We keep getting asked for a research and teaching robot base by public universities and technical colleges, and they buy by tender. They want a mecanum-wheeled base that drives in any direction indoors and carries their own equipment: 60 kg on top, set near the middle. I expect 300 a year. The tenders want a college technician to be able to swap a complete wheel unit with hand tools, and to change the battery with none.

It has to pass doors and small lifts, so keep it within 720 mm wide and 650 mm long, and the loading surface no higher than 250 mm. One technician should be able to lift it empty: 25 kg at most. Floors are dry but old, with cable covers up to 10 mm high. All four wheels must stay on the floor there, loaded or empty, and nothing may scrape. It should reach 1.2 m/s, climb 1 in 12 ramps fully loaded, and survive 10 N m at a wheel that jams. Electrics are 24 V, with three hours of mixed lab work per charge. There must be an emergency stop in reach from either side, working whatever the software does, and it should stop within half a metre.

The labs already have their sensors. The lidar is 80 mm round and 41 mm high, with four M3 holes on a 42 mm square, and must see all round over everything we fit ourselves. The depth camera is 165 mm wide, on a 50 by 28 mm foot with two M3 holes 30 mm apart, and must tilt by hand from level to at least 60 degrees down. We're a small machining and sheet-metal shop. We have no welder, and the toolroom can look after four dies or moulds for this product at most.

The designer's answer:

**What the load asks of one wheel**

1. *Forces.* I allow 21.4 kg for the base, so 81.4 kg stands on four wheels: 81.4 × 9.81 / 4 = 200 N each. A 1 in 12 ramp takes 66 N. With 5% rolling drag (40 N) on a 152 mm wheel, each wheel needs 106 / 4 × 0.076 = 2.0 N m. A jammed wheel at 10 N m pushes 10 / 0.076 = 132 N along the floor, and its 45° rollers push as much sideways.

**Four wheels on a floor that isn't flat**

2. *Springing.* On a rigid frame, a 10 mm cover lifts a wheel and the robot veers. A rocking front axle would need only 1° over the 606 mm track. But it leaves three support points, so halfway along the robot the support reaches 151 mm to each side instead of 303. I spring each wheel separately.

3. *Keeping wheels upright.* A single 120 mm swing arm would lean the wheel about 14° over 30 mm of travel, onto its rollers' ends. Four equal links per wheel, in pairs 40 mm apart vertically, form parallelograms before and behind the motor, so the wheel stays upright as it rises and falls.

4. *Springs.* Two coil-over oil shocks straddle each axle. Nine coils of 2 mm wire on an 18 mm mean diameter give 3.1 N/mm. The payload sinks them 590 / 8 / 3.1 = about 24 of 30 mm. At full travel, plus 4 mm preload, each carries 3.11 × 34 = 106 N and the wire sees about 700 MPa, so it is shot-peened.

**Driving without loading the gearbox**

5. *Gearmotor.* A bought 24 V, 100 W brushed planetary unit gives 4 N m rated, 10 N m peak and 175 rpm. It lies in line with its wheel. Opposite motors end 18 mm from the centre line, so no angle drive is needed.

6. *Own wheel bearings.* With the wheel on the 12 mm gearbox shaft, its middle about 30 mm out, the outer gearbox bearing would take (200 × 43 + 132 × 76) / 11 = 1.7 kN before any shock. I use two 6002 bearings 23 mm apart, where the worse one takes 0.92 kN on the same count. A jaw coupling, rated 12.5 N m, passes only torque.

7. *Axle.* It is 7075. At the bearing shoulder it sees (200 × 28 + 132 × 76) / 331 mm³ = 47 MPa, and roughly 120 MPa with the notch.

**A wheel made mostly of rollers**

8. *Rollers.* Each of the sixteen covers about 22° of its 22.5° pitch, so the wheel rolls almost without a break. They turn on polymer bushes over a 6 mm hard-anodised tube. If one bush took everything, it would see 200 / (6 × 8) = 4.2 MPa against 35 allowed.

9. *Plates.* Two identical pressings of 2 mm 5052 hold the rollers between folded teeth. No inside bend is tighter than the sheet is thick. Left and right hands need one press tool each. With the roller mould that makes three tools of the four allowed.

**A low deck over an open frame**

10. *Frame.* With no welder, I join sawn slotted profiles with corner brackets, and dowels set their places. Eight posts hang below the cross rails. They carry the links, and the inner four carry a tray for battery, computer and motor drivers. That keeps the deck at 197 mm.

11. *Battery.* The 24 V, 6.1 Ah pack holds by magnets to a steel seat with four lips. Unplugged by hand, it is lifted over the low end lip and slides out to the right.

12. *Sensors.* The lidar stands on 40 mm pillars. Its hood starts at 246 mm, above the stop buttons (226) and the level camera (241). The camera hinge has a stop at each end, 70° apart.

13. *Stops and leads.* Two mushroom buttons, left and right, share one wired chain. Either opens the motor relay and drops relays that short each motor through a resistor, without software. Motor leads are clipped to the frame and then looped for wheel travel. The camera lead has a loop for its tilt.

**Making, at 300 a year**

- Rails and posts: sawn 6063 profile, drilled, anodised.
- Deck, tray, links, cheeks, carrier lids: laser-cut aluminium. Cheek holes are machined in one set-up.
- Battery seat: laser-cut and bent steel, zinc plated.
- Motor and bearing plates, wheel spacers, camera hinge: milled 6061.
- Shock brackets: sawn angle, then milled.
- Axles, sleeves, shock parts: turned; the shock springs are coiled and shot-peened.
- Wheel plates: blanked, pressed, trimmed, polished.
- Rollers: natural rubber moulded over aluminium tubes.
- Driver, controller and power boards: etched FR4, with their parts soldered on.
- Bought: gearmotors, couplings, bearings, bushes, battery, computer, buttons, corner brackets, fasteners. The lidar and camera are the labs' own.

**Assembly and service**

1. Press in the frame dowels and bracket the rails together.
2. Fit links to posts and hang the posts.
3. Fill the shocks and screw them under the side rails while a straight driver still reaches.
4. Build each carrier round its gearmotor, lift it between its links, then screw on links and shocks.
5. Build the wheels roller by roller and fix each with three M5 screws.
6. Fit the loaded tray from below and the loaded deck from above, plugging in the leads.
7. Slide in the battery and test with the wheels off the floor.

Screws into metal without a lock nut get threadlocker. To swap a wheel unit, free its two leads from their terminals, plug and cable clips, then undo four pivot screws and two shock screws.

**Check against the brief**

- 60 kg: to be proof-loaded. Centred, it leaves the springs within 700 MPa, where their wire stands about 990, and the bearings at no more than 0.92 kN, against a static rating of 2.85 kN. If its centre lies more than about 50 mm fore or aft, two corners reach their buffers; on a cable cover, one does from about 30 mm. The buyer must say whether that is near enough the middle, or the springs must be stiffer.
- Width 720 mm: met, 647 mm, and under 650 as the links swing level.
- Length 650 mm: met, 542 mm, or 549 with the camera tilted.
- Deck 250 mm: met, 197 mm.
- Mass 25 kg: to be weighed. The specification says 19 kg; my tally of parts is nearer 21.4.
- Wheels on the floor over 10 mm: met standing still; driving over covers is to be tested. Loaded, each spring moves only 10 / 4 = 2.5 mm, with 6 left. Empty, two wheels lose about 31 N of the 42 N from chassis and gearmotor.
- Scraping: met. Loaded, the tray's screw heads clear the floor by about 26 mm, and by 18 with the buffers squeezed. That leaves 8 over a 10 mm cover and 10 at a ramp's crest, or 6 if the crest is crossed sideways.
- 1.2 m/s: met, 175 rpm × 0.478 m = 1.39 m/s.
- Ramp: met, 2.0 N m against 4 rated.
- 10 N m jam: to be tested. The gearmotor's 10 N m peak rating leaves no margin, so its maker must confirm it for a stall. The wheel plates' teeth come next, at an estimated 169 MPa against a yield of 193.
- 24 V: met.
- Three hours: to be tested. 24 × 6.1 / 3 allows a 49 W average, of which electronics take about 20. Steady driving at a quarter of rated torque would last little over one hour. The labs' share of driving has to be settled first: if the drive averages over 29 W, the pack must be larger.
- Stop within 0.5 m: missed on a ramp; on the level to be tested, estimate 0.4 m. There is no holding brake, so on a ramp the stopped robot creeps, at an estimated 0.2 m/s or less, and 81 kg can roll into someone. Before release each gearmotor needs a spring-applied brake that grips whenever the stop chain opens or power fails; its room, mass and cost in running time have still to be worked out.
- Stop buttons on both sides, independent of software: met.
- Lidar view: missed with the camera tilted. It is clear with the camera level, but near 42° of tilt the camera's rear edge rises to 255 mm, 9 mm up the hood. Before release it needs pillars of 60 mm, which start the hood at 197 + 60 + 9 = 266 mm; the camera's lead rises too, and must be checked against that height.
- Camera tilt 60°: met, 70°.
- Sensor holes: met, four for M3 on a 42 mm square and two 30 mm apart.
- Wheel unit by hand tools, battery by none: met.

Two more points are open: the drive has no dust seals, so its 6002 bearings must be ordered with shields, and the foremost right post has just its inner bracket, so it must be given the outer one that the other seven posts have. The model still has the 40 mm lidar pillars, and lacks both the gearmotor brakes and this outer bracket.

design.py (build123d, millimetres) builds the pieces and their assembly, and ends with product, the parts list, where each made piece names the folder of its shop programs. Its other words: bodies: what moves as one, the first standing still; joins: how the copies of a body hold; joints: a tree, each at 0 in the pose drawn; stops: copies that meet at the end of a range; loops: pins that close a linkage; couples: gears, screws, belts and cables; rolls: how it runs on the floor; springs: their two ends; cables: drawn only; order: each copy with the way it comes from, and how far; show: about six seconds of the product at work; along: threaded on before the wire is fixed; carries: the load of its use; yearly: how many are made in a year; spec: the ratings, loads, sizes and flows of such a product; drives: what moves each axis; tools: tool points with their payload. Part 1 of 3:

FILE: design.py
"""Mecanum base with four independently sprung wheels. +x is the robot's left, its front is toward -y."""
import math
from collections import defaultdict

from build123d import *
from build123d.topology import topo_explore_connected_faces


# Chassis
WHEEL_D = 152
AXLE_Z = WHEEL_D / 2
WHEELBASE, TRACK = 390, 606
FRAME_W, FRAME_L, FRAME_TOP = 520, 540, 195

# Profiles of the 20 series: slot 6, core for M5
CELL, CORE_D, CORNER_R = 20, 4.2, 1
SLOT_W, SLOT_LIP, SLOT_ROOM, SLOT_DEEP, WEB = 6.2, 1.6, 12, 6.1, 1.4
CROSS_RAIL_L = FRAME_W - 4 * CELL
RAIL_Z, RAIL_UNDER = FRAME_TOP - CELL / 2, FRAME_TOP - CELL
POST_L, POST_X, POST_SPAN = 120, 95, 65  # length; middle from the robot's middle and from the axle
POST_TAP = 12
DOWEL_D, DOWEL_L, DOWEL_IN = 5, 16, 6  # pressed into a profile's core, it finds a hole in the next profile's slot
PILOT_PLAY, PILOT_DEEP, HEAD_ROOM = 0.1, 10.5, 8  # holes that locate dowels and screw tips; room for the lidar's screw heads
NUT_L, NUT_W, NUT_B, NUT_NECK, NUT_RIB = 10, 10, 3.1, 5.8, 1.3  # slot nut
GUSSET, GUSSET_LEG, GUSSET_WEB, GUSSET_TOE, GUSSET_HOLE = 28, 3.5, 2.5, 6.5, 19
CLEAR = {3: 3.4, 4: 4.5, 5: 5.5, 6: 6.6}  # clearance holes
BREAK = 0.5  # lead-in chamfers
EDGE_BREAK = 0.3  # on the deck's cut edges and the side rails' open ends, left undrawn
WASHER = {3: (3.2, 7, 0.5), 4: (4.3, 9, 0.8), 6: (6.4, 12, 1.6)}  # bore, outside, thickness

# Deck and tray
SHEET = 2
DECK_W, DECK_L, DECK_R = 480, 536, 3
DECK_TOP = FRAME_TOP + SHEET
HATCH_AT, HATCH = (0, 67.5), (124, 115)
DISPLAY_AT, DISPLAY_WINDOW = (147, 188), (26, 12)
TIE_SLOT, TIE_SLOTS = (24, 5), [(side * x, y) for side in (-1, 1) for x, y in ((78, 96), (73, -41))]
DECK_SCREWS = [(i * (FRAME_W - 3 * CELL) / 2, k * (FRAME_L - CELL) / 2) for i in (-1, 0, 1) for k in (-1, 0, 1) if i or k]
LOAD_HOLES = [(side * 199, y) for side in (-1, 1) for y in (-190, 0, 238)]
OPTION_HOLES = [(side * x, y) for side in (-1, 1) for x, y in ((105, 63), (78, 25), (75, -18), (27, -18), (13, -107))]
ARM_PAD_AT, ARM_PAD_R = (156, -45), 36
STOP_AT, ENABLE_AT, SWITCH_AT, SOCKET_AT = (170, 96), (-170, 96), (170, 30), (-132, 192)
BUTTON_D, SOCKET_D, PANEL_PLAY = 22, 12, 0.3
GROMMET_AT, GROMMET_HOLE, GROMMET_BORE = (0, -156), 20, 15
CLINCH_HOLE = 4.2
INNER_RAIL_Y = WHEELBASE / 2 - POST_SPAN
TRAY_W, TRAY_L, TRAY_TOP = 2 * POST_X + 3 * CELL, 2 * INNER_RAIL_Y + CELL, RAIL_UNDER - POST_L
TRAY_SCREWS = [(i * POST_X + k * CELL, j * INNER_RAIL_Y) for i in (-1, 1) for j in (-1, 1) for k in (-1, 1)]
TRAY_RIM = 9  # round the vents under the boards
TRAY_SLOTS = [(-109, -8), (-109, -70), (-40, -8), (-40, -70)]

# Suspension. Spans are measured along y from the axle.
LINK_L, LINK_EYE, LINK_W, LINK_T, LINK_NECK_R = 120, 19, 13, 5, 10
LINK_PITCH, LINK_DROP, LINK_SPAN = 40, 14, 42
PIVOT_Z = {"upper": AXLE_Z + LINK_DROP + LINK_PITCH / 2, "lower": AXLE_Z + LINK_DROP - LINK_PITCH / 2}
LINK_ANGLE = math.degrees(math.asin(LINK_DROP / LINK_L))
PIVOT_X = POST_X + LINK_L * math.cos(math.radians(LINK_ANGLE))
BUMP = 30  # wheel travel from the drawn pose, where the springs' preload carries the empty robot
BUSH_BORE, BUSH_D, BUSH_L, BUSH_FLANGE, BUSH_T = 8, 10, 5.5, 15, 1
SLEEVE_D, SLEEVE_BORE, END_PLAY, RUN_PLAY = 14, 6.1, 0.2, 0.05
CLINCH_SHANK = 8.75  # M6
SLEEVE_LEAD = 0.8  # the lead-in for the carrier
JOURNAL_L = LINK_T + BUSH_T + 2 * END_PLAY

# Wheel carrier: x as on the robot, heights from the axle
CARRIER_W, CHEEK_T = 60, 6
CHEEK_SPAN = CARRIER_W / 2 + CHEEK_T
CARRIER_X0, CARRIER_X1, CARRIER_LOW, CARRIER_HIGH, CHEEK_R = 182, 256, -32, 36, 5
WINDOW_AT, WINDOW, WINDOW_R = (214, 0), (38, 22), 4
MOTOR_PLATE_T, BEARING_PLATE_T, BEARING_PLATE_X, LID_T = 8, 13, 241, 3
PLATE_HIGH = -CARRIER_LOW
CHEEK_SCREW_X, CHEEK_SCREW_Z, CHEEK_TAP = (CARRIER_X0 + MOTOR_PLATE_T / 2, 245), (-5, 26), 9
PIN_D, PIN_L, PIN_IN, PIN_Z = 3, 10, 5, (-20, 19)  # dowels keep the bearings in line with the gearbox
PIN_SLIP, PIN_SLOT = PIN_D + 0.02, (PIN_D + 0.6, PIN_D + RUN_PLAY)  # in a cheek, a plate's lower dowel has a reamed hole and its upper one an upright slot
LID_X0, LID_X1, LID_TAP = 179, BEARING_PLATE_X + BEARING_PLATE_T, 9
LID_HOLES = [(x, side * y) for side in (-1, 1) for x, y in ((199, 20), (210, 16), (221, 22))]
INNER_SHOULDER = POST_SPAN - CELL / 2 - LINK_SPAN - LINK_T - END_PLAY
OUTER_SHOULDER = LINK_SPAN - BUSH_T - END_PLAY - CHEEK_SPAN

# Gearmotor: z along its shaft from the mounting face
MOTOR_D, GEARBOX_L, CAN_L, BELL_L, ENCODER_D, ENCODER_L = 62, 59, 80, 5, 36, 20
PILOT_D, PILOT_L, MOTOR_PCD, SHAFT_D, SHAFT_L = 32, 3, 45, 12, 27
SUN, PLANET, RING, MODULE = 17, 19, 55, 0.9  # teeth of both stages
STAGE = 1 + RING / SUN
ORBIT_R = (SUN + PLANET) * MODULE / 2
GEAR_W, STAGE_Z, PLANET_PIN = 10, (-51, -34), 6
ARMATURE_D, ARMATURE_SHAFT, STACK_Z, STACK_L, CAN_WALL = 42, 8, -114, 40, 2.5
CAN_END = -GEARBOX_L - CAN_L
BELL_END = CAN_END - BELL_L
BRUSH_Z, COMMUTATOR_D, LEAD_Z = -128, 18, -128

# Axle, coupling and two bearings 6002: x as on the robot. The bearings carry the wheel, and the coupling only its torque
BEARING_BORE, BEARING_D, BEARING_W, BEARING_LIP, LIP_BORE = 15, 32, 9, 2, 27
BEARING_X, BEARING_PRESS = BEARING_PLATE_X + BEARING_LIP, 0.01  # the axle's seat is m5, the plate's H7
BEARING_GAP, NOSE_D, NOSE_X = 14, 40, 279
BEARING_END = BEARING_X + 2 * BEARING_W + BEARING_GAP
CIRCLIP_GROOVE, CIRCLIP_SLOT, CIRCLIP_T = 33.7, 1.3, 1.2  # DIN 472
AXLE_GROOVE, AXLE_SLOT, AXLE_CLIP_T, AXLE_LAND = 14.3, 1.1, 1, 1.6  # DIN 471
COUPLING_D, COUPLING_X, HUB_L, SPIDER_L = 30, 194, 15, 12
JAW_L, JAW_BORE, SPIDER_BORE, SLIT, CLAMP_AT = 11, 14, 10, 1.5, (9.7, 4.75)  # the clamp screw's place and its head's seat
AXLE_X, AXLE_D, FLANGE_D, FLANGE_T, SPIGOT_L = COUPLING_X + HUB_L + SPIDER_L, 20, 56, 6, 4
KEY_B, KEY_L, KEY_DEEP, KEY_RISE, KEY_X = 4, 12, 2.5, 1.8, (COUPLING_X + HUB_L / 2, AXLE_X + HUB_L / 2)  # DIN 6885
BEARING_RACE, SHOULDER_R = 20.4, 0.3

# Mecanum wheel: z along the axle from the wheel's middle
ROLLERS, ROLLER_ANGLE, ROLLER_D, ROLLER_L = 16, 45, 18.5, 38
ROLLER_R = (WHEEL_D - ROLLER_D) / 2
ROLLER_END_D = WHEEL_D - 2 * math.hypot(ROLLER_R, ROLLER_L / 2 * math.sin(math.radians(ROLLER_ANGLE)))
SPINDLE_D, TAB_HOLE = 6, 3.2  # the tube that a roller runs on
ROLLER_CORE_D, CORE_L, ROLLER_PLAY = 10, 37.4, 0.3  # the tread is bonded to this tube
LINER_D, LINER_BORE, LINER_L, LINER_FLANGE, LINER_T = 8, 6.1, 8, 12, 1  # flanged bush, as fitted: 2.3 MPa on the spindle, and 0.9 on the tab at rated torque
PLATE_T = 2  # no bend is tighter inside than the sheet is thick
SPINDLE_L = CORE_L + 2 * (LINER_T + ROLLER_PLAY)
TAB_IN = SPINDLE_L / 2
TAB_OUT = TAB_IN + PLATE_T
BOSS_Z, TROUGH_Z = 15, 3
DISH = [(0, BOSS_Z), (31.5, BOSS_Z), (34, TROUGH_Z), (51.5, TROUGH_Z), (58.5, 30), (80, 30)]
DISH_BENDS = (6, 2, 5)  # radii on the outer face: boss, its foot, wall
NOTCH_FROM, NOTCH_SIDE, NOTCH_SLOPE, NOTCH_R, CREST_R = 38, 6, 40, 2, 4
RIM_R, TAB, TAB_R, ROOT_R = 60, [(54, 6), (71.4, 12.2), (71.4, 17.4), (54, 23)], 3, 5
HUB_HEX, HUB_PCD, TROUGH_PCD, TROUGH_HEX, TROUGH_HOLE, TROUGH_HOLE_ANGLE = 20, 45, 83, 11.5, 4, 120
SPACER_D, SPACER_BORE, LOBE_W, LOBE_REACH, LOBE_CORNER, LOBE_R = 39, 35, 10, 26.4, 3, 5.5
SPACER_L = 2 * (BOSS_Z - PLATE_T)
WHEEL_CLOCK = 95

# Shock: z from its upper eye
SHOCK_X, SHOCK_TOP, SHOCK_SPAN, SHOCK_L = 250, 165, 54, 101
SHOCK_FOOT = SHOCK_TOP - SHOCK_L - AXLE_Z
EYE_D, EYE_W, EYE_BORE, EYE_NECK, EYE_FLATS = 11.5, 5.6, 8, 7, 5
EYE_BUSH_BORE, EYE_BUSH_L = 6, 6  # polyurethane: an eye leans 4 degrees with its carrier, and the rod stays straight
CAP_FLATS, CAP_FLATS_END = 15, -12.5
CAP_D, CAP_TOP, CAP_END, CAP_FLOOR, CAP_GROOVE = 16, -6.5, -16.5, -9, (13.6, 2)
TUBE_D, TUBE_PITCH, TUBE_END, TUBE_NOSE, TUBE_THREAD_END = 13, 0.75, -56, (12, 2), -25
TUBE_BORE, TUBE_FLOOR, FLOOR_T, GLAND = 10, -47, 1.2, (5.5, 2)
GUIDE_GROOVE, GUIDE_SLOT, GUIDE_CLIP_T, GUIDE_END = 10.4, 1.1, 1, -53.5  # DIN 472
GLAND_END = TUBE_FLOOR - FLOOR_T - GLAND[1]
ROD_D, ROD_GROOVE, CLIP_T, PISTON_T, PORT_D, PORT_PCD = 3, 2.3, 0.6, 3, 1, 7.4
PISTON_Z = TUBE_FLOOR + CLIP_T
ROD_TOP, ROD_END = PISTON_Z + PISTON_T + CLIP_T + 1, -95
COLLAR_D, COLLAR_T, PILOT_H = 19, 4, 1.5
BUFFER_D, BUFFER_L = 7, 4.5  # it enters the cylinder's mouth and ends the travel on the guide; squeezed by 2 it fills the mouth, so no metal strikes
SEAT_TOP, SEAT_T = GUIDE_END - BUMP - BUFFER_L, 1.5
SPRING_D, SPRING_WIRE, SPRING_COILS, SPRING_PRELOAD = 20, 2, 9, 4  # 3.1 N/mm: the rated load takes 23 of the travel; shot-peened, 700 MPa at its end
SPRING_PILOT = SPRING_D - 2 * (SPRING_WIRE + END_PLAY)
SPRING_TOP, SPRING_END = CAP_END - COLLAR_T, SEAT_TOP - PILOT_H
SEAT_END = SPRING_END - SEAT_T
STUD_D, STUD_BORE, STUD_JOURNAL = 9, 4.1, EYE_BUSH_L + 2 * END_PLAY
STUD_SHOULDER = SHOCK_SPAN - STUD_JOURNAL / 2 - CHEEK_SPAN
LUG_T, FOOT_L, FOOT_T, FOOT_HOLE, LUG_FILLET = 5, 23, 3.5, 15, 3
TONGUE = (6, 9, 1.2)  # in the rail's slot

# Sensors
CAMERA_W, CAMERA_H, CAMERA_DEEP, CAMERA_FRONT, CAMERA_Z = 165, 30, 40, -243, 226
LENS_D, PUPIL_D, LENSES, MICROPHONES, PROXIMITY = 13, 4.5, (-37, 15, 41), (-63, 63), (-23, 5)
CAMERA_FOOT = (50, 28, 7)
HINGE_Y, HINGE_H, EAR_R, EAR_W, KNUCKLE_R, LEAF_T, LEAF_L = -239, 4, 4, 7.5, 3, 2, 28
HINGE_GAP, HINGE_GAP_R, HINGE_BORE = 7, 2.5, 3.2
HINGE_Z, HINGE_CORNER, TILT = DECK_TOP + HINGE_H, 4, 70
LEAF_TOP = CAMERA_Z - CAMERA_H / 2 - CAMERA_FOOT[2] - HINGE_Z
PAD_W = 3  # under the leaf's rear edge: it rests on the base with the camera level
LEAF_LIP = (HINGE_H + (LEAF_TOP - LEAF_T) * math.cos(math.radians(TILT))) / math.sin(math.radians(TILT))  # its front edge meets the deck at full tilt
EAR_X = CAMERA_FOOT[0] / 2 + WASHER[3][2]
HINGE_SCREWS = [(side * 29, y) for side in (-1, 1) for y in (11, 23)]
CAMERA_SCREWS, KNUCKLE_TAP = [(-15, 14), (15, 14)], 9
LIDAR_Y, LIDAR_D, LIDAR_BASE, LIDAR_H, PILLAR_L, PILLAR_PITCH = -151, 80, 9, 41, 40, 42
PILLARS = [(i * PILLAR_PITCH / 2, LIDAR_Y + k * PILLAR_PITCH / 2) for i in (-1, 1) for k in (-1, 1)]

# Electrics: each board by its middle and its size
BOARD_T, BOARD_R, BOARD_HOLE, BOARD_EDGE = 1.6, 2, 3.2, 4
DRIVER_AT, DRIVER, DRIVER_RISE = (56, 24), (72, 112), (10, 20)
TERMINAL_AT, TERMINAL, TERMINAL_PITCH, TERMINAL_POLES = (35, -20), (16, 46, 10), 7.62, 6
COMPUTER_AT, COMPUTER = (60, -77), (100, 79)
COMPUTER_PORTS = {"supply": (-25.5, 9, 11), "screen": (-11, 15, 6), "sensors": (6, 14.5, 17), "controller": (23, 14.5, 17)}  # y, width, height
JACK_Z, USB_Z, USB_SHELL, USB_GRIP = 6, (4.5, 13), (12, 4.5, 12), (16, 8, 20)  # USB type A
BOARD_DROP = 10  # the controller and the power board hang under the deck, their parts downward
CONTROLLER_AT, CONTROLLER = (130, 195), (110, 76)
POWER_AT, POWER = (-145, -65), (130, 96)
DISPLAY_PINS = -12  # from the display's middle
CONNECTORS = {"XH2": (7.4, 5.8, 7, 2.8), "XH3": (9.9, 5.8, 7, 2.8), "XH4": (12.4, 5.8, 7, 2.8), "XH6": (17.4, 5.8, 7, 2.8), "XH8": (22.4, 5.8, 7, 2.8), "XH8 side": (22.4, 6.1, 7, 2.8),
              "VH2": (7.9, 8.5, 10.9, 5.6), "XT30": (10.2, 5.2, 10.7, 8), "XT60": (15.7, 8.1, 16, 9)}  # JST and Amass: length, width, height, and the plug's rise over that
HEAVY_PINS = {"VH2": (3.96, 1.7), "XT30": (5, 1.8), "XT60": (7.2, 4.5)}  # pitch and hole
DRIVER_SOCKET = (-14, 48)
CONTROLLER_SOCKETS = {name: (kind, (38, -35)[k % 2], 6 * k - 26) for k, (name, kind) in enumerate((
    ("upper driver", "XH8"), ("lower driver", "XH8"), ("computer", "XH4"), ("supply", "XH6"), ("front left", "XH4"),
    ("front right", "XH4"), ("CAN", "XH2"), ("rear left", "XH4"), ("rear right", "XH4")))}
POWER_SOCKETS = {"battery": ("XT60", 29, 26), "lower driver": ("XT30", -42, 0), "upper driver": ("XT30", -24, 0), "charge": ("VH2", 49, 14), "controller": ("XH6", -48, -21),
                 "switch": ("XH2", -30, -28), "stop": ("XH2", -42, -35), "enable": ("XH2", 57, -10), "computer": ("XH3", -13, -42)}  # only bare contacts share the two-pole XH; each supply has a plug of its own kind
BATTERY_AT, BATTERY, MAGNET_D, MAGNET_T, MAGNET_GRID = (-54, 62), (136, 72, 76), 20, 3, (108, 40)  # a finger fits between the pack and the post
SEAT_SHEET, SEAT_PLAY, SEAT_WINDOW, SEAT_SCREWS = 2, 1.5, (76, 30), [(x, y) for x in (-20, 20) for y in (-22, 22)]
SEAT_LIP, SEAT_LIP_W = 52, 30  # the side lips reach above the pack's middle
SEAT_END_LIP, SEAT_END_W = 9, 16  # the magnets pass to either side
BAND_W, BAND_T, BAND_LEGS, BAND_HOLE, BAND_REACH, BAND_END = 10, 1.2, 2.6, 4.4, 8, 5  # nylon P-clips: the screw lies so far from the cable's side
LEAD_D, SIGNAL_D, LEAD_CLIP_Z = 6, 4, 131  # a motor's lead and its encoder's
LOOM_D, LOOM_X = 14, 200  # the controller's six leads to the front

UP = (Align.CENTER, Align.CENTER, Align.MIN)
DOWN = (Align.CENTER, Align.CENTER, Align.MAX)


def polar(radius, angle):
    return radius * math.cos(math.radians(angle)), radius * math.sin(math.radians(angle))


def corners(size, at=(0, 0)):
    """The four mounting holes of a board."""
    return [(at[0] + i * (size[0] / 2 - BOARD_EDGE), at[1] + k * (size[1] / 2 - BOARD_EDGE)) for i in (-1, 1) for k in (-1, 1)]


def stepped(*steps):
    """Half section for a revolve about z, from steps of (diameter, z from, z to)."""
    with BuildSketch(Plane.XZ) as half:
        for d, z0, z1 in steps:
            with Locations((0, min(z0, z1))):
                Rectangle(d / 2, abs(z1 - z0), align=(Align.MIN, Align.MIN))
    return half.sketch


def rims(part, *circles):
    """The round edges about z at (diameter, z)."""
    return [e for e in part.edges().filter_by(GeomType.CIRCLE) for d, z in circles
            if abs(2 * e.radius - d) < 1e-3 and (e.arc_center - Vector(0, 0, z)).length < 1e-3]


def drilled(d, depth):
    """Half section of a blind hole that runs along +z, with the drill's point."""
    with BuildSketch(Plane.XZ) as half:
        Polygon((0, 0), (d / 2, 0), (d / 2, depth), (0, depth + d / 2 * math.tan(math.radians(31))), align=None)
    return half.sketch


# ---------------------------------------------------------------- frame
def profile(cells):
    """Section of a slotted profile, so many cells wide."""
    half, skew = CELL / 2, WEB / math.sqrt(2)
    floor, room = half - SLOT_DEEP, SLOT_ROOM / 2
    slot = [(SLOT_W / 2, half + 1), (SLOT_W / 2, half - SLOT_LIP), (room, half - SLOT_LIP), (room, room + skew), (floor - skew, floor)]
    void = [(half - floor, floor - skew), (half - room - WEB, room + WEB - skew), (half - room - WEB, half - SLOT_LIP)]
    with BuildSketch(mode=Mode.PRIVATE) as groove:
        Polygon(*[(-x, y) for x, y in slot], *slot[::-1], align=None)
        fillet(groove.vertices().group_by(Axis.Y)[0], 2)
    with BuildSketch() as section:
        RectangleRounded(cells * CELL, CELL, CORNER_R)
        for k in range(cells):
            x = (k - (cells - 1) / 2) * CELL
            with Locations(*[Location((x, 0), turn) for turn in [0, 180] + [90] * (k == 0) + [-90] * (k == cells - 1)]):
                add(groove.sketch, mode=Mode.SUBTRACT)
            with Locations((x, 0)):
                Circle(CORE_D / 2, mode=Mode.SUBTRACT)
            if k:
                right = [(u, -v) for u, v in void[::-1]] + void
                with Locations((x - half, 0)):
                    Polygon(*right, *[(-u, -v) for u, v in right], align=None, mode=Mode.SUBTRACT)
    return section.sketch


POST_RAILS = [(end * WHEELBASE / 2 + k * POST_SPAN, -k) for end in (-1, 1) for k in (-1, 1)]  # y, and the side toward its axle
CROSS_RAILS = sorted(POST_RAILS + [(0, 1)])  # the middle one carries the payload
BRACKET_SCREWS = [end * WHEELBASE / 2 + k * (CHEEK_SPAN - FOOT_HOLE) for end in (-1, 1) for k in (-1, 1)]

# Holes in the profiles: (place, way in, diameter, depth)
SIDE_RAIL_HOLES = ([((-CELL, 0, y), (1, 0, 0), DOWEL_D + PILOT_PLAY, PILOT_DEEP) for y, _ in CROSS_RAILS]
                   + [((CELL / 2, CELL / 2, y), (0, -1, 0), 5 + PILOT_PLAY, PILOT_DEEP) for y in BRACKET_SCREWS])
CROSS_RAIL_HOLES = ([((0, -CELL / 2, side * POST_X + k * CELL), (0, 1, 0), DOWEL_D + PILOT_PLAY, PILOT_DEEP) for side in (-1, 1) for k in (-1, 1)]
                    + [((0, CELL / 2, side * PILLAR_PITCH / 2), (0, -1, 0), HEAD_ROOM, 2 * SLOT_LIP) for side in (-1, 1)])
CROSS_RAIL_SEATS = [((0, 0, end * CROSS_RAIL_L / 2), (0, 0, -end), DOWEL_D, DOWEL_IN) for end in (-1, 1)]
POST_SEATS = [((k * CELL, 0, POST_L), (0, 0, -1), DOWEL_D, DOWEL_IN) for k in (-1, 1)]
POST_HOLES = [((0, -CELL / 2, z - TRAY_TOP), (0, 1, 0), 6 + PILOT_PLAY, CELL) for z in PIVOT_Z.values()]  # the pivot screws' tips stand in them


def make_side_rail():
    with BuildPart() as rail:
        extrude(profile(2), FRAME_L / 2, both=True)
        for at, way, d, depth in SIDE_RAIL_HOLES:
            revolve(Plane(at, z_dir=way) * drilled(d, depth), Axis(at, way), mode=Mode.SUBTRACT)
    return rail.part


def make_cross_rail():
    with BuildPart() as rail:
        extrude(profile(1), CROSS_RAIL_L / 2, both=True)
        for at, way, d, depth in CROSS_RAIL_HOLES + CROSS_RAIL_SEATS:
            revolve(Plane(at, z_dir=way) * drilled(d, depth), Axis(at, way), mode=Mode.SUBTRACT)
    return rail.part


def make_post():
    with BuildPart() as post:
        extrude(profile(3), POST_L)
        with GridLocations(2 * CELL, 0, 2, 1):
            Cylinder(5 / 2, POST_TAP, align=UP, mode=Mode.SUBTRACT)  # M5 for the tray
        for at, way, d, depth in POST_HOLES + POST_SEATS:
            revolve(Plane(at, z_dir=way) * drilled(d, depth), Axis(at, way), mode=Mode.SUBTRACT)
    return post.part


def make_gusset():
    """Die-cast corner bracket 2028: its legs lie along x and z."""
    with BuildPart() as gusset:
        with BuildSketch(Plane.XZ):
            knee = GUSSET - GUSSET_TOE
            Polygon((0, 0), (GUSSET, 0), (GUSSET, GUSSET_TOE), (knee, GUSSET_TOE), (GUSSET_TOE, knee), (GUSSET_TOE, GUSSET), (0, GUSSET), align=None)
        extrude(amount=CELL / 2, both=True)
        with Locations((GUSSET_LEG, 0, GUSSET_LEG)):
            Box(GUSSET, CELL - 2 * GUSSET_WEB, GUSSET, align=(Align.MIN, Align.CENTER, Align.MIN), mode=Mode.SUBTRACT)
        with Locations((GUSSET_HOLE, 0, 0), Location((0, 0, GUSSET_HOLE), (0, 90, 0))):
            Cylinder(CLEAR[5] / 2, GUSSET_LEG, align=UP, mode=Mode.SUBTRACT)
    return gusset.part


ARM_PAD = [(ARM_PAD_AT[0] + x, ARM_PAD_AT[1] + y) for x, y in (polar(ARM_PAD_R, 90 * k) for k in range(4))]
SPARE_HOLES = {CLEAR[3]: ARM_PAD, CLEAR[4]: OPTION_HOLES, CLEAR[5]: LOAD_HOLES}  # left open for the user's equipment


def deck_holes():
    """Round holes in the deck, by diameter."""
    return {CLEAR[3]: PILLARS + [(x, HINGE_Y + y) for x, y in HINGE_SCREWS] + ARM_PAD, CLEAR[4]: DECK_SCREWS + OPTION_HOLES, CLEAR[5]: LOAD_HOLES,
            CLINCH_HOLE: corners(CONTROLLER, CONTROLLER_AT) + corners(POWER, POWER_AT), SOCKET_D + PANEL_PLAY: [SOCKET_AT],
            BUTTON_D + PANEL_PLAY: [STOP_AT, ENABLE_AT, SWITCH_AT], GROMMET_HOLE: [GROMMET_AT]}


def make_deck():
    with BuildPart() as deck:
        with BuildSketch():
            RectangleRounded(DECK_W, DECK_L, DECK_R)
            with Locations(HATCH_AT):
                RectangleRounded(*HATCH, DECK_R, mode=Mode.SUBTRACT)
            with Locations(DISPLAY_AT):
                RectangleRounded(*DISPLAY_WINDOW, 1, mode=Mode.SUBTRACT)
            with Locations(*TIE_SLOTS):
                SlotOverall(*TIE_SLOT, rotation=90, mode=Mode.SUBTRACT)
            for d, spots in deck_holes().items():
                with Locations(*spots):
                    Circle(d / 2, mode=Mode.SUBTRACT)
        extrude(amount=SHEET)
    return deck.part


TRAY_PILLARS = corners(DRIVER, DRIVER_AT) + corners(COMPUTER, COMPUTER_AT)
TRAY_NUTS = [(BATTERY_AT[0] + x, BATTERY_AT[1] + y) for x, y in SEAT_SCREWS]


def make_tray():
    with BuildPart() as tray:
        with BuildSketch():
            RectangleRounded(TRAY_W, TRAY_L, CORNER_R)
            with Locations(*TRAY_SLOTS):
                SlotOverall(*TIE_SLOT, rotation=90, mode=Mode.SUBTRACT)
            for at, size in ((DRIVER_AT, DRIVER), (COMPUTER_AT, COMPUTER)):
                with Locations(at):
                    RectangleRounded(size[0] - 2 * TRAY_RIM, size[1] - 2 * TRAY_RIM, DECK_R, mode=Mode.SUBTRACT)
        extrude(amount=-SHEET)
        for d, spots in ((CLEAR[5], TRAY_SCREWS), (CLEAR[3], TRAY_PILLARS), (CLINCH_HOLE, TRAY_NUTS)):
            with Locations(*spots):
                Hole(d / 2)
    return tray.part


def channel(inside, lip):
    """Section of a strip with both edges bent up."""
    with BuildSketch() as section:
        Rectangle(inside + 2 * SEAT_SHEET, lip, align=(Align.CENTER, Align.MIN))
        fillet(section.vertices().group_by(Axis.Y)[0], 2 * SEAT_SHEET)
        with Locations((0, SEAT_SHEET)):
            RectangleRounded(inside, 2 * lip, SEAT_SHEET, align=(Align.CENTER, Align.MIN), mode=Mode.SUBTRACT)
    return section.sketch


def make_battery_seat():
    """Steel: the battery's magnets hold it down, and four lips keep it from sliding and toppling."""
    with BuildPart() as seat:
        with BuildSketch():
            RectangleRounded(BATTERY[0] - 2 * SEAT_SHEET, BATTERY[1] - 2 * SEAT_SHEET, DECK_R)
        extrude(amount=SEAT_SHEET)
        extrude(Plane.YZ * channel(BATTERY[1] + 2 * SEAT_PLAY, SEAT_LIP), SEAT_LIP_W / 2, both=True)
        extrude(Plane.XZ * channel(BATTERY[0] + 2 * SEAT_PLAY, SEAT_END_LIP), SEAT_END_W / 2, both=True)
        with BuildSketch():
            RectangleRounded(*SEAT_WINDOW, DECK_R)
        extrude(amount=SEAT_SHEET, mode=Mode.SUBTRACT)
        with Locations(*SEAT_SCREWS):
            Hole(CLEAR[3] / 2)
    return seat.part


# ---------------------------------------------------------------- suspension
def make_link():
    with BuildPart() as link:
        with BuildSketch() as outline:
            Rectangle(LINK_L, LINK_W, align=(Align.MIN, Align.CENTER))
            with Locations((0, 0), (LINK_L, 0)):
                Circle(LINK_EYE / 2)
            fillet([v for v in outline.vertices() if abs(abs(v.Y) - LINK_W / 2) < 1e-6], LINK_NECK_R)
        extrude(amount=LINK_T)
        with Locations((0, 0, LINK_T), (LINK_L, 0, LINK_T)):
            CounterSinkHole(BUSH_D / 2, BUSH_D / 2 + 0.3, counter_sink_angle=90)
    return link.part


def sleeve(shoulder_d, shoulder_l, journal_d, journal_l, bore, lead):
    """A pivot sleeve: its screw clamps it, and an eye swings on its journal."""
    top, d = shoulder_l + journal_l, journal_d - RUN_PLAY
    with BuildPart() as part:
        revolve(stepped((shoulder_d, 0, shoulder_l), (d, shoulder_l, top)), Axis.Z)
        Hole(bore / 2)
        chamfer(rims(part, (d, top)), 0.2)
        chamfer(rims(part, (shoulder_d, 0)), lead)
    return part.part


def make_inner_sleeve():
    return sleeve(SLEEVE_D, INNER_SHOULDER, BUSH_BORE, JOURNAL_L, SLEEVE_BORE, 0.2)


def make_outer_sleeve():
    return sleeve(SLEEVE_D, OUTER_SHOULDER, BUSH_BORE, JOURNAL_L, SLEEVE_BORE, SLEEVE_LEAD)


def make_shock_sleeve():
    return sleeve(STUD_D, STUD_SHOULDER, EYE_BUSH_BORE, STUD_JOURNAL, STUD_BORE, 0.3)


CHEEK_SCREWS = [(x, z) for x in CHEEK_SCREW_X for z in CHEEK_SCREW_Z]
CHEEK_PINS, CHEEK_SLOTS = ([(x, z) for x in CHEEK_SCREW_X] for z in PIN_Z)
CHEEK_HOLES = {CLEAR[4]: CHEEK_SCREWS + [(SHOCK_X, SHOCK_FOOT)], CLINCH_SHANK: [(PIVOT_X, k * LINK_PITCH / 2) for k in (-1, 1)], PIN_SLIP: CHEEK_PINS}


def make_cheek():
    with BuildPart() as cheek:
        with BuildSketch():
            with Locations((CARRIER_X0, CARRIER_LOW)):
                RectangleRounded(CARRIER_X1 - CARRIER_X0, CARRIER_HIGH - CARRIER_LOW, CHEEK_R, align=(Align.MIN, Align.MIN))
            with Locations(WINDOW_AT):
                RectangleRounded(*WINDOW, WINDOW_R, mode=Mode.SUBTRACT)
            with Locations(*CHEEK_SLOTS):
                SlotOverall(*PIN_SLOT, rotation=90, mode=Mode.SUBTRACT)
        extrude(amount=CHEEK_T)
        for d, spots in CHEEK_HOLES.items():
            with Locations(*spots):
                Hole(d / 2)
    return cheek.part


def edge_taps(screw_z, lid_z, more=()):
    """Tapped holes in the edges of a carrier's end plate: (place, way in, thread, depth)."""
    sides = [((side * CARRIER_W / 2, y, z), (-side, 0, 0), 4, CHEEK_TAP) for side in (-1, 1) for y, z in [*[(y, screw_z) for y in CHEEK_SCREW_Z], *more]]
    return sides + [((0, PLATE_HIGH, lid_z), (0, -1, 0), 3, LID_TAP)]


def edge_seats(pin_z):
    """Reamed holes for the dowels in an end plate's edges: (place, way in, diameter, depth)."""
    return [((side * CARRIER_W / 2, y, pin_z), (-side, 0, 0), PIN_D, PIN_IN) for side in (-1, 1) for y in PIN_Z]


MOTOR_PLATE_SEATS, BEARING_PLATE_SEATS = edge_seats(MOTOR_PLATE_T / 2), edge_seats(CHEEK_SCREW_X[1] - BEARING_PLATE_X)
MOTOR_PLATE_TAPS = edge_taps(MOTOR_PLATE_T / 2, MOTOR_PLATE_T / 2)
BEARING_PLATE_TAPS = edge_taps(*[CHEEK_SCREW_X[1] - BEARING_PLATE_X] * 2, [(SHOCK_FOOT, SHOCK_X - BEARING_PLATE_X)])
COARSE = {3: 0.5, 4: 0.7, 5: 0.8, 6: 1}  # pitches


def tapped(d, depth):
    """Half section of a blind tapped hole that runs along +z, with its deeper core hole and the drill's point."""
    core, drilled = (d - COARSE[d]) / 2, depth + 3 * COARSE[d]
    with BuildSketch(Plane.XZ) as half:
        Polygon((0, 0), (d / 2, 0), (d / 2, depth), (core, depth), (core, drilled), (0, drilled + core * math.tan(math.radians(31))), align=None)
    return half.sketch


def end_plate(thickness, taps, seats):
    with BuildPart() as plate:
        with Locations((0, CARRIER_LOW)):
            Box(CARRIER_W, PLATE_HIGH - CARRIER_LOW, thickness, align=(Align.CENTER, Align.MIN, Align.MIN))
        for at, way, d, depth in taps:
            revolve(Plane(at, z_dir=way) * tapped(d, depth), Axis(at, way), mode=Mode.SUBTRACT)
        for at, way, d, depth in seats:
            revolve(Plane(at, z_dir=way) * drilled(d, depth), Axis(at, way), mode=Mode.SUBTRACT)
    return plate.part


MOTOR_SCREWS = [polar(MOTOR_PCD / 2, 45 + 90 * k) for k in range(4)]


def make_motor_plate():
    with BuildPart() as plate:
        add(end_plate(MOTOR_PLATE_T, MOTOR_PLATE_TAPS, MOTOR_PLATE_SEATS))
        Hole(PILOT_D / 2)
        with Locations(*MOTOR_SCREWS):
            Hole(CLEAR[5] / 2)
        chamfer(rims(plate, (PILOT_D, 0)), BREAK)
    return plate.part


def make_bearing_plate():
    """Both bearings lie in one bore, between its lip and its circlip."""
    groove, end = BEARING_END - BEARING_PLATE_X, NOSE_X - BEARING_PLATE_X
    with BuildPart() as plate:
        add(end_plate(BEARING_PLATE_T, BEARING_PLATE_TAPS, BEARING_PLATE_SEATS))
        Cylinder(NOSE_D / 2, end, align=UP)
        revolve(stepped((LIP_BORE, 0, BEARING_LIP), (BEARING_D, BEARING_LIP, end), (CIRCLIP_GROOVE, groove, groove + CIRCLIP_SLOT)), Axis.Z, mode=Mode.SUBTRACT)
        chamfer(rims(plate, (BEARING_D, end)), BREAK)
    return plate.part


def make_bearing_spacer():
    """Between the inner rings."""
    with BuildPart() as spacer:
        Cylinder(AXLE_D / 2, BEARING_GAP, align=UP)
        Hole((BEARING_BORE + PILOT_PLAY) / 2)
        chamfer(spacer.edges().filter_by(GeomType.CIRCLE), 0.3)
    return spacer.part


SINK_D = 6.8  # countersink for ISO 10642 M3


def make_carrier_top():
    with BuildPart() as top:
        with BuildSketch():
            with Locations((LID_X0, 0)):
                RectangleRounded(LID_X1 - LID_X0, CARRIER_W - 2 * END_PLAY, CORNER_R, align=(Align.MIN, Align.CENTER))
        extrude(amount=-LID_T)
        with Locations(*LID_HOLES):
            Hole(CLEAR[4] / 2)
        with Locations(*[(x, 0) for x in CHEEK_SCREW_X]):
            CounterSinkHole(CLEAR[3] / 2, SINK_D / 2, counter_sink_angle=90)
    return top.part


def bracket_angle(leg, stock=0):
    """Section of the angle that the shock brackets are sawn from, with so much stock on its foot."""
    with BuildSketch() as angle:
        Polygon((0, stock), (-FOOT_L, stock), (-FOOT_L, -FOOT_T), (-LUG_T, -FOOT_T), (-LUG_T, -leg), (0, -leg), align=None)
        fillet(angle.vertices().sort_by_distance((-LUG_T, -FOOT_T))[0], LUG_FILLET)
    return angle.sketch


def make_shock_bracket():
    """The foot lies under the rail at z = 0, the lug's outer face at y = 0."""
    drop = RAIL_UNDER - SHOCK_TOP
    with BuildPart() as bracket:
        extrude(Plane.YZ * bracket_angle(FOOT_L), CELL / 2, both=True)
        with BuildSketch(Plane.XZ):
            SlotCenterToCenter(2 * drop, CELL, rotation=90)
        extrude(amount=FOOT_L, mode=Mode.INTERSECT)
        Box(*TONGUE, align=(Align.CENTER, Align.MAX, Align.MIN))
        with Locations((0, -FOOT_HOLE)):
            Hole(CLEAR[5] / 2)
        with Locations(Plane.XZ * Pos(0, -drop)):
            Hole(STUD_BORE / 2)
    return bracket.part


# ---------------------------------------------------------------- shock
def eye(neck_to, flats):
    """A ball with two flats and a bore along y, on a neck."""
    with BuildPart() as part:
        Sphere(EYE_D / 2)
        revolve(stepped((EYE_NECK, 0, neck_to)), Axis.Z)
        with Locations(*[(0, side * (EYE_W + EYE_D) / 2) for side in (-1, 1)]):
            Box(2 * EYE_D, EYE_D, 2 * flats, mode=Mode.SUBTRACT)
        with Locations(Plane.XZ):
            Hole(EYE_BORE / 2)
    return part.part


def make_shock_cap():
    with BuildPart() as cap:
        revolve(stepped((CAP_D, CAP_TOP, CAP_END)), Axis.Z)
        chamfer(rims(cap, (CAP_D, CAP_TOP), (CAP_D, CAP_END)), BREAK)
        with BuildSketch(Plane.XY.offset(CAP_TOP)):
            Circle(CAP_D)
            RegularPolygon(CAP_FLATS / 2, 6, major_radius=False, mode=Mode.SUBTRACT)
        extrude(amount=CAP_FLATS_END - CAP_TOP, mode=Mode.SUBTRACT)
        add(eye(CAP_TOP, -CAP_TOP))
        revolve(stepped((TUBE_D, CAP_FLOOR, CAP_END), (CAP_GROOVE[0], CAP_FLOOR, CAP_FLOOR - CAP_GROOVE[1])), Axis.Z, mode=Mode.SUBTRACT)
    return cap.part


def make_shock_cylinder():
    """It is filled with 2.3 ml of 500 cSt silicone oil, to 5 below its top with the rod out: the piston stays under oil, and the air above takes up the rod's 0.2 ml.
    The piston's ports then damp at 150 N s/m, nearly half of critical under the rated load. The oil is left undrawn"""
    nose = CAP_FLOOR - TUBE_NOSE[1]
    with BuildPart() as tube:
        revolve(stepped((TUBE_NOSE[0], CAP_FLOOR, nose), (TUBE_D, nose, TUBE_END)), Axis.Z)
        revolve(stepped((TUBE_BORE, CAP_FLOOR, TUBE_FLOOR), (ROD_D + 0.3, TUBE_FLOOR, GLAND_END), (GLAND[0], TUBE_FLOOR - FLOOR_T, GLAND_END),
                        (TUBE_BORE, GLAND_END, TUBE_END), (GUIDE_GROOVE, GUIDE_END, GUIDE_END - GUIDE_SLOT)), Axis.Z, mode=Mode.SUBTRACT)
        chamfer(rims(tube, (TUBE_D, TUBE_END), (TUBE_D, nose), (TUBE_NOSE[0], CAP_FLOOR), (TUBE_BORE, CAP_FLOOR), (TUBE_BORE, TUBE_END)), 0.3)
    return tube.part


def make_shock_guide():
    with BuildPart() as guide:
        revolve(stepped((TUBE_BORE - RUN_PLAY, GLAND_END, GUIDE_END)), Axis.Z)
        chamfer(guide.edges().filter_by(GeomType.CIRCLE).group_by(Axis.Z)[-1], 0.3)
        revolve(stepped((ROD_D + RUN_PLAY, GLAND_END, GUIDE_END)), Axis.Z, mode=Mode.SUBTRACT)
    return guide.part


def make_shock_piston():
    with BuildPart() as piston:
        Cylinder((TUBE_BORE - 2 * RUN_PLAY) / 2, PISTON_T, align=UP)
        chamfer(piston.edges().group_by(Axis.Z)[0], 0.3)
        Hole((ROD_D + RUN_PLAY) / 2)
        with PolarLocations(PORT_PCD / 2, 2):
            Hole(PORT_D / 2)  # the oil's way past
    return piston.part


ROD_GROOVES = [PISTON_Z - CLIP_T - RUN_PLAY, PISTON_Z + PISTON_T]


def make_shock_rod():
    with BuildPart() as rod:
        revolve(stepped((ROD_D, ROD_TOP, ROD_END)), Axis.Z)
        chamfer(rims(rod, (ROD_D, ROD_TOP), (ROD_D, ROD_END)), 0.3)
        for z in ROD_GROOVES:  # for DIN 6799 clips
            with BuildSketch(Plane.XZ):
                with Locations((ROD_GROOVE / 2, z)):
                    Rectangle(ROD_D, CLIP_T + RUN_PLAY, align=(Align.MIN, Align.MIN))
            revolve(axis=Axis.Z, mode=Mode.SUBTRACT)
    return rod.part


def make_shock_collar():
    with BuildPart() as collar:
        revolve(stepped((COLLAR_D, CAP_END, SPRING_TOP), (SPRING_PILOT, SPRING_TOP, SPRING_TOP - PILOT_H)), Axis.Z)
        revolve(stepped((TUBE_D, CAP_END, SPRING_TOP - PILOT_H)), Axis.Z, mode=Mode.SUBTRACT)
        chamfer(rims(collar, (COLLAR_D, SPRING_TOP), (SPRING_PILOT, SPRING_TOP - PILOT_H)), 0.3)
    return collar.part


def make_spring_seat():
    with BuildPart() as seat:
        revolve(stepped((SPRING_PILOT, SEAT_TOP, SPRING_END), (COLLAR_D, SPRING_END, SEAT_END)), Axis.Z)
        revolve(stepped((ROD_D, SEAT_TOP, SEAT_END)), Axis.Z, mode=Mode.SUBTRACT)  # M3: it locks the eye
        chamfer(rims(seat, (SPRING_PILOT, SEAT_TOP), (COLLAR_D, SPRING_END)), 0.3)
    return seat.part


EYE_TOP, EYE_TAP = SHOCK_L + SEAT_END, SEAT_END - ROD_END + 1


def make_shock_eye():
    with BuildPart() as end:
        add(eye(EYE_TOP, EYE_FLATS))
        revolve(stepped((ROD_D, EYE_TOP, EYE_TOP - EYE_TAP), (ROD_D - COARSE[3], EYE_TOP, 0)), Axis.Z, mode=Mode.SUBTRACT)
    return end.part


def make_shock_spring():
    with BuildPart() as spring:
        Cylinder(SPRING_D / 2, SPRING_TOP - SPRING_END, align=UP)
        Hole(SPRING_D / 2 - SPRING_WIRE)
    return spring.part


# ---------------------------------------------------------------- drive line and wheel
def key_seat(z):
    """Outline of a key on the floor of its keyway, on the -x side of a shaft along z."""
    with BuildSketch(Plane((KEY_DEEP - SHAFT_D / 2, 0, z), x_dir=(0, 0, 1), z_dir=(-1, 0, 0))) as seat:
        SlotOverall(KEY_L, KEY_B)
    return seat.sketch


def sectors(bore, *angles):
    """Eighths of the coupling's ring, about these angles."""
    with BuildSketch() as some:
        for angle in angles:
            Polygon((0, 0), polar(COUPLING_D, angle - 22.5), polar(COUPLING_D, angle + 22.5), align=None)
        Circle(COUPLING_D / 2, mode=Mode.INTERSECT)
        Circle(bore / 2, mode=Mode.SUBTRACT)
    return some.sketch


def make_coupling():
    """One of the jaw coupling's two hubs: keyed, slit and clamped."""
    with BuildPart() as hub:
        Cylinder(COUPLING_D / 2, HUB_L, align=UP)
        Hole(SHAFT_D / 2)
        chamfer(rims(hub, (COUPLING_D, 0), (SHAFT_D, 0)), BREAK)
        extrude(Plane.XY.offset(HUB_L) * sectors(JAW_BORE, 45, 225), JAW_L, dir=(0, 0, 1))
        Box(SHAFT_D / 2 + KEY_RISE, KEY_B, HUB_L, align=(Align.MAX, Align.CENTER, Align.MIN), mode=Mode.SUBTRACT)
        Box(COUPLING_D, SLIT, HUB_L, align=(Align.MIN, Align.CENTER, Align.MIN), mode=Mode.SUBTRACT)
        seat = Plane((*CLAMP_AT, HUB_L / 2), z_dir=(0, 1, 0))
        revolve(seat * stepped((7.5, 0, COUPLING_D), (CLEAR[4], -CLAMP_AT[1], 0), (4, -COUPLING_D, 0)), Axis(seat.origin, seat.z_dir), mode=Mode.SUBTRACT)
    return hub.part


def make_coupling_spider():
    with BuildPart() as spider:
        with BuildSketch():
            add(sectors(SPIDER_BORE, 0, 90, 180, 270))
            Circle(JAW_BORE / 2 - BREAK)
            Circle(SPIDER_BORE / 2, mode=Mode.SUBTRACT)
        extrude(amount=SPIDER_L)
    return spider.part


FLANGE_X = TRACK / 2 - BOSS_Z
SEAT_X = BEARING_X - AXLE_SLOT - AXLE_LAND
AXLE_STEPS = [(SHAFT_D - 0.02, AXLE_X, SEAT_X), (BEARING_BORE + BEARING_PRESS, SEAT_X, BEARING_END), (AXLE_D, BEARING_END, FLANGE_X - FLANGE_T),
              (FLANGE_D, FLANGE_X - FLANGE_T, FLANGE_X), (HUB_HEX - END_PLAY, FLANGE_X, FLANGE_X + SPIGOT_L)]
HUB_SCREWS = [polar(HUB_PCD / 2, WHEEL_CLOCK + 120 * k) for k in range(3)]


def axle_blank():
    with BuildPart() as axle:
        revolve(stepped(*AXLE_STEPS), Axis.Z)
        chamfer(rims(axle, *[(d, z) for d, z, _ in (AXLE_STEPS[0], AXLE_STEPS[1], AXLE_STEPS[3])], *[(d, z) for d, _, z in AXLE_STEPS[3:]]), BREAK)
        fillet(rims(axle, (AXLE_D, FLANGE_X - FLANGE_T)), 2)
        fillet(rims(axle, (AXLE_STEPS[0][0], SEAT_X)), 0.8)
        fillet(rims(axle, (AXLE_STEPS[1][0], BEARING_END)), SHOULDER_R)
    return axle.part

def make_axle():
    """Its shoulder and its circlip hold the rollers' side thrust, either way."""
    with BuildPart() as axle:
        add(axle_blank())
        with BuildSketch(Plane.XZ):
            with Locations((AXLE_GROOVE / 2, BEARING_X)):
                Rectangle(AXLE_GROOVE, AXLE_SLOT, align=(Align.MIN, Align.MAX))
        revolve(axis=Axis.Z, mode=Mode.SUBTRACT)
        extrude(key_seat(KEY_X[1]), KEY_B, mode=Mode.SUBTRACT)
        with Locations(*[(x, y, FLANGE_X) for x, y in HUB_SCREWS]):
            Hole(5 / 2, FLANGE_T)  # M5
    return axle.part


def plate_form(hand, under):
    """All that lies below the wheel plate's outer face, or below a face so much under it: a dish with a V-notch for each roller screw."""
    lines = []
    for a, b in zip(DISH, DISH[1:]):
        along = (Vector(b) - Vector(a)).normalized()
        lines.append(Axis(Vector(a) + Vector(along.Y, -along.X) * under, along))
    knees = [Vector(p.intersect(q)) for p, q in zip(lines, lines[1:])]
    out, side, back = (Vector(polar(1, angle)) for angle in (ROLLER_ANGLE, ROLLER_ANGLE + 90, NOTCH_SLOPE))
    root = out * TAB_OUT - side * NOTCH_SIDE
    root = Vector(Axis(root - out * under, side).intersect(Axis(root + Vector(back.Y, -back.X) * under, back)))
    reach, high = DISH[-1]
    with BuildPart(mode=Mode.PRIVATE) as notch:
        with BuildSketch(Plane.YZ.offset(NOTCH_FROM)) as vee:
            Polygon(*[(hand * p.X, p.Y) for p in (root, root + back * 1.4 * high, root + side * 1.2 * high)][::hand], align=None)
            fillet(vee.vertices().sort_by(Axis.Y)[0], NOTCH_R + under)
        extrude(amount=reach + 3 - NOTCH_FROM)
    with BuildPart() as form:
        with BuildSketch(Plane.XZ) as half:
            Polygon((0, -5), (reach, -5), (reach, high - under), *[(v.X, v.Y) for v in knees[::-1]], (0, BOSS_Z - under), align=None)
            for knee, radius, way in zip(knees, DISH_BENDS, (-1, 1, 1)):
                fillet(half.vertices().sort_by_distance(knee)[0], radius + way * under)
        revolve(axis=Axis.Z)
        with PolarLocations(0, ROLLERS):
            add(notch.part, mode=Mode.SUBTRACT)
        crests = []
        for edge in form.edges():
            middle = edge @ 0.5
            if middle.Z > TROUGH_Z and NOTCH_FROM < math.hypot(middle.X, middle.Y) < reach - 1:
                faces = [Face(f) for f in topo_explore_connected_faces(edge, form.part)]
                if len(faces) == 2 and faces[0].normal_at(middle).get_angle(faces[1].normal_at(middle)) > 5:
                    crests.append(edge)
        fillet(crests, CREST_R - under)
    return form.part


def roller_seats(hand):
    """The middle of each roller in the wheel, z along its screw toward the outer plate."""
    return [Rot(0, 0, 360 * k / ROLLERS) * Pos(ROLLER_R, 0, 0) * Rot(-hand * ROLLER_ANGLE, 0, 0) for k in range(ROLLERS)]


def plate_outline(hand):
    """The wheel plate seen along the axle."""
    with BuildSketch(mode=Mode.PRIVATE) as tab:
        Polygon(*[(x, hand * y) for x, y in TAB][::hand], align=None)
        fillet(tab.vertices().group_by(Axis.X)[-1], TAB_R)
    with BuildSketch() as outline:
        Circle(RIM_R)
        with PolarLocations(0, ROLLERS):
            add(tab.sketch)
        fillet([v for v in outline.vertices() if abs(math.hypot(v.X, v.Y) - RIM_R) < 1e-6 and abs(v.Y) > 1e-6], ROOT_R)
        RegularPolygon(HUB_HEX / 2, 6, major_radius=False, mode=Mode.SUBTRACT)
        with PolarLocations(HUB_PCD / 2, 6):
            Circle(CLEAR[5] / 2, mode=Mode.SUBTRACT)
        with PolarLocations(TROUGH_PCD / 2, 6, 30):
            RegularPolygon(TROUGH_HEX / 2, 6, major_radius=False, rotation=30, mode=Mode.SUBTRACT)
        with PolarLocations(TROUGH_PCD / 2, 2, TROUGH_HOLE_ANGLE):
            Circle(TROUGH_HOLE / 2, mode=Mode.SUBTRACT)
    return outline.sketch


def wheel_plate(hand):
    with BuildPart() as plate:
        add(plate_form(hand, 0))
        add(plate_form(hand, PLATE_T), mode=Mode.SUBTRACT)
        extrude(plate_outline(hand), 2 * BOSS_Z, mode=Mode.INTERSECT)
        with Locations(*[seat * Pos(0, 0, TAB_IN + PLATE_T / 2) for seat in roller_seats(hand)]):
            Cylinder(TAB_HOLE / 2, 2 * PLATE_T, mode=Mode.SUBTRACT)
    return plate.part


def make_wheel_plate_right():
    return wheel_plate(1)


def make_wheel_plate_left():
    return wheel_plate(-1)


def spacer_outline():
    """A ring with a lobe for each wheel screw."""
    with BuildSketch() as outline:
        Circle(SPACER_D / 2)
        with PolarLocations(LOBE_REACH, 3):
            RectangleRounded(LOBE_REACH, LOBE_W, LOBE_CORNER, align=(Align.MAX, Align.CENTER))
        fillet([v for v in outline.vertices() if abs(math.hypot(v.X, v.Y) - SPACER_D / 2) < 1e-6], LOBE_R)
    return outline.sketch


def make_wheel_spacer():
    with BuildPart() as spacer:
        extrude(spacer_outline(), SPACER_L / 2, both=True)
        Hole(SPACER_BORE / 2)
        with PolarLocations(HUB_PCD / 2, 3):
            Hole(CLEAR[5] / 2)
    return spacer.part


def make_roller_spindle():
    """The roller's screw clamps it between two tabs, which then share the roller's thrust; it carries the load in bending."""
    with BuildPart() as spindle:
        Cylinder(SPINDLE_D / 2, SPINDLE_L)
        Hole(TAB_HOLE / 2)
    return spindle.part


def make_roller_core():
    with BuildPart() as core:
        Cylinder(ROLLER_CORE_D / 2, CORE_L)
        Hole(LINER_D / 2)
        chamfer(rims(core, (LINER_D, CORE_L / 2), (LINER_D, -CORE_L / 2)), 0.3)
    return core.part


def make_roller():
    """Its barrel follows the wheel's round."""
    half = ROLLER_L / 2
    with BuildPart() as roller:
        with BuildSketch(Plane.XZ) as barrel:
            with BuildLine():
                ThreePointArc((ROLLER_END_D / 2, -half), (ROLLER_D / 2, 0), (ROLLER_END_D / 2, half))
                Polyline((ROLLER_END_D / 2, half), (0, half), (0, -half), (ROLLER_END_D / 2, -half))
            make_face()
            fillet(barrel.vertices().group_by(Axis.X)[-1], 0.8)
        revolve(axis=Axis.Z)
        Hole(ROLLER_CORE_D / 2)
        for end in (-1, 1):
            revolve(stepped((LINER_FLANGE + 2 * END_PLAY, end * CORE_L / 2, end * half)), Axis.Z, mode=Mode.SUBTRACT)
    return roller.part


# ---------------------------------------------------------------- camera hinge: both leaves about the hinge's axis, x
def hinge_outline():
    with BuildSketch() as outline:
        with Locations((0, -EAR_R)):
            Rectangle(2 * (EAR_X + EAR_W), LEAF_L + EAR_R, align=(Align.CENTER, Align.MIN))
        fillet(outline.vertices().group_by(Axis.Y)[-1], HINGE_CORNER)
    return outline.sketch


def make_hinge_base():
    with BuildPart() as base:
        extrude(Plane.XY.offset(-HINGE_H) * hinge_outline(), LEAF_T)
        with BuildSketch(Plane.YZ):
            Circle(EAR_R)
            Rectangle(2 * EAR_R, HINGE_H, align=(Align.CENTER, Align.MAX))
        extrude(amount=EAR_X + EAR_W, both=True)
        with BuildSketch():
            RectangleRounded(2 * EAR_X, 2 * HINGE_GAP, HINGE_GAP_R)
        extrude(amount=HINGE_H, both=True, mode=Mode.SUBTRACT)
        with Locations(Plane.YZ):
            Hole(HINGE_BORE / 2)
        with Locations(*HINGE_SCREWS):
            Hole(CLEAR[3] / 2)
    return base.part


def make_hinge_leaf():
    with BuildPart() as leaf:
        with BuildSketch(Plane.YZ):
            Circle(KNUCKLE_R)
            Rectangle(2 * KNUCKLE_R, LEAF_TOP, align=(Align.CENTER, Align.MIN))
            with Locations((LEAF_L - EAR_R, LEAF_TOP)):
                Rectangle(LEAF_L - EAR_R + LEAF_LIP, LEAF_T, align=(Align.MAX, Align.MAX))
                Rectangle(PAD_W, LEAF_TOP + HINGE_H - LEAF_T, align=(Align.MAX, Align.MAX))
        extrude(amount=CAMERA_FOOT[0] / 2, both=True)
        for side in (-1, 1):
            revolve(Plane((side * CAMERA_FOOT[0] / 2, 0, 0), z_dir=(-side, 0, 0)) * tapped(3, KNUCKLE_TAP), Axis.X, mode=Mode.SUBTRACT)
        with Locations(*CAMERA_SCREWS):
            Hole(CLEAR[3] / 2)
    return leaf.part


# ---------------------------------------------------------------- boards
def board(size):
    with BuildPart() as blank:
        with BuildSketch():
            RectangleRounded(*size, BOARD_R)
        extrude(amount=BOARD_T)
        with Locations(*corners(size)):
            Hole(BOARD_HOLE / 2)
    return blank.part


def make_driver_board():
    return board(DRIVER)


def make_controller_board():
    return board(CONTROLLER)


def make_power_board():
    with BuildPart() as blank:
        add(board(POWER))
        for kind, x, y in POWER_SOCKETS.values():
            if kind in HEAVY_PINS:
                with Locations((x, y)):
                    with GridLocations(HEAVY_PINS[kind][0], 0, 2, 1):
                        Hole(HEAVY_PINS[kind][1] / 2)
    return blank.part


# ---------------------------------------------------------------- standard parts
def screw(head, d, length, key, socket):
    """A shank under a head of this half section, with a hexagon socket of (mouth, depth)."""
    with BuildPart() as part:
        revolve(head, Axis.Z)
        Cylinder(d / 2, length, align=DOWN)
        with BuildSketch(Plane.XY.offset(socket[0])):
            RegularPolygon(key / 2, 6, major_radius=False)
        extrude(amount=-socket[1], mode=Mode.SUBTRACT)
    return part.part


def cap_screw(d, length, low=0):
    """low: the height of a low head, which takes a smaller key."""
    across, key = {3: (5.5, 2.5), 4: (7, 3), 5: (8.5, 4), 6: (10, 5)}[d]
    high = low or d
    with BuildSketch(Plane.XZ) as head:
        Polygon((0, 0), (across / 2, 0), (across / 2, high - 0.1 * d), (across / 2 - 0.1 * d, high), (0, high), align=None)
    return screw(head.sketch, d, length, key - bool(low), (high, 0.55 * high))


def button_screw(d, length):
    across, high, key = {3: (5.7, 1.65, 2), 4: (7.6, 2.2, 2.5), 5: (9.5, 2.75, 3)}[d]
    with BuildSketch(Plane.XZ) as head:
        with BuildLine():
            Polyline((0.22 * across, high), (0, high), (0, 0), (across / 2, 0), (across / 2, 0.15 * high))
            RadiusArc((across / 2, 0.15 * high), (0.22 * across, high), -0.6 * across)
        make_face()
    return screw(head.sketch, d, length, key, (high, 0.6 * high))


def sunk_screw(length):
    with BuildSketch(Plane.XZ) as head:
        Polygon((0, -1.86), (1.5, -1.86), (3.36, 0), (0, 0), align=None)
    return screw(head.sketch, 3, length, 2, (0, 1.1))


def dowel(d, length):
    with BuildPart() as pin:
        Cylinder(d / 2, length, align=UP)
        chamfer(pin.edges().filter_by(GeomType.CIRCLE), d / 10)
    return pin.part


def ring(bore, d, high, z=0):
    with BuildPart() as part:
        revolve(stepped((d, z, z + high)), Axis.Z)
        Hole(bore / 2)
    return part.part


def hexagon_nut(d, flats, body, high=0, z=0):
    """With high: a lock nut, its crown round the nylon ring."""
    with BuildPart() as nut:
        with BuildSketch(Plane.XY.offset(z)):
            RegularPolygon(flats / 2, 6, major_radius=False)
        extrude(amount=body)
        if high:
            Cylinder(0.47 * flats, high, align=UP)
            chamfer(rims(nut, (0.94 * flats, high)), 0.07 * flats)
        Hole(d / 2)
    return nut.part


def slot_nut(d):
    """It bears under the slot's lips at z = 0; the slot runs along x. The leaf spring that keeps it where it is put is left undrawn"""
    with BuildPart() as nut:
        with BuildSketch(Plane.YZ) as section:
            Rectangle(NUT_W, NUT_B, align=(Align.CENTER, Align.MAX))
            chamfer(section.vertices().group_by(Axis.Y)[0], 1)
            Rectangle(NUT_NECK, NUT_RIB, align=(Align.CENTER, Align.MIN))
        extrude(amount=NUT_L / 2, both=True)
        Hole(d / 2)
    return nut.part


def clinch_nut(d, across, high, shank):
    with BuildPart() as nut:
        revolve(stepped((across, 0, high), (shank, -0.9, 0)), Axis.Z)
        Hole(d / 2)
    return nut.part


def clip_axis(d):
    """The middle of a cable in its P-clip, from the clip's screw."""
    return Pos(-BAND_REACH - d / 2, 0, d / 2 + BAND_T)


def p_clip(d):
    """The cable runs along y above x = 0."""
    r, bend, screw_x = (d + BAND_T) / 2, 1 + BAND_T / 2, BAND_REACH + d / 2
    middle, upper, end = r + BAND_T / 2, BAND_LEGS - BAND_T / 2, screw_x + BAND_END
    fall = math.degrees(math.asin((middle - upper - bend) / (r + bend)))
    knee = polar(r + bend, fall)[0]
    with BuildPart() as band:
        with BuildLine(Plane.XZ) as path:
            Line((end, BAND_T / 2), (0, BAND_T / 2))
            CenterArc((0, middle), r, -90, -270 - fall)
            CenterArc((knee, upper + bend), bend, 180 - fall, 90 + fall)
            Line((knee, upper), (end, upper))
        with BuildSketch(Plane((end, 0, BAND_T / 2), x_dir=(0, 1, 0), z_dir=(-1, 0, 0))):
            Rectangle(BAND_W, BAND_T)
        sweep(path=path.line)
        with Locations((screw_x, 0)):
            Hole(BAND_HOLE / 2)
        fillet(band.edges().filter_by(Axis.Z).group_by(Axis.X)[-1], 0.4 * BAND_W)
    return band.part
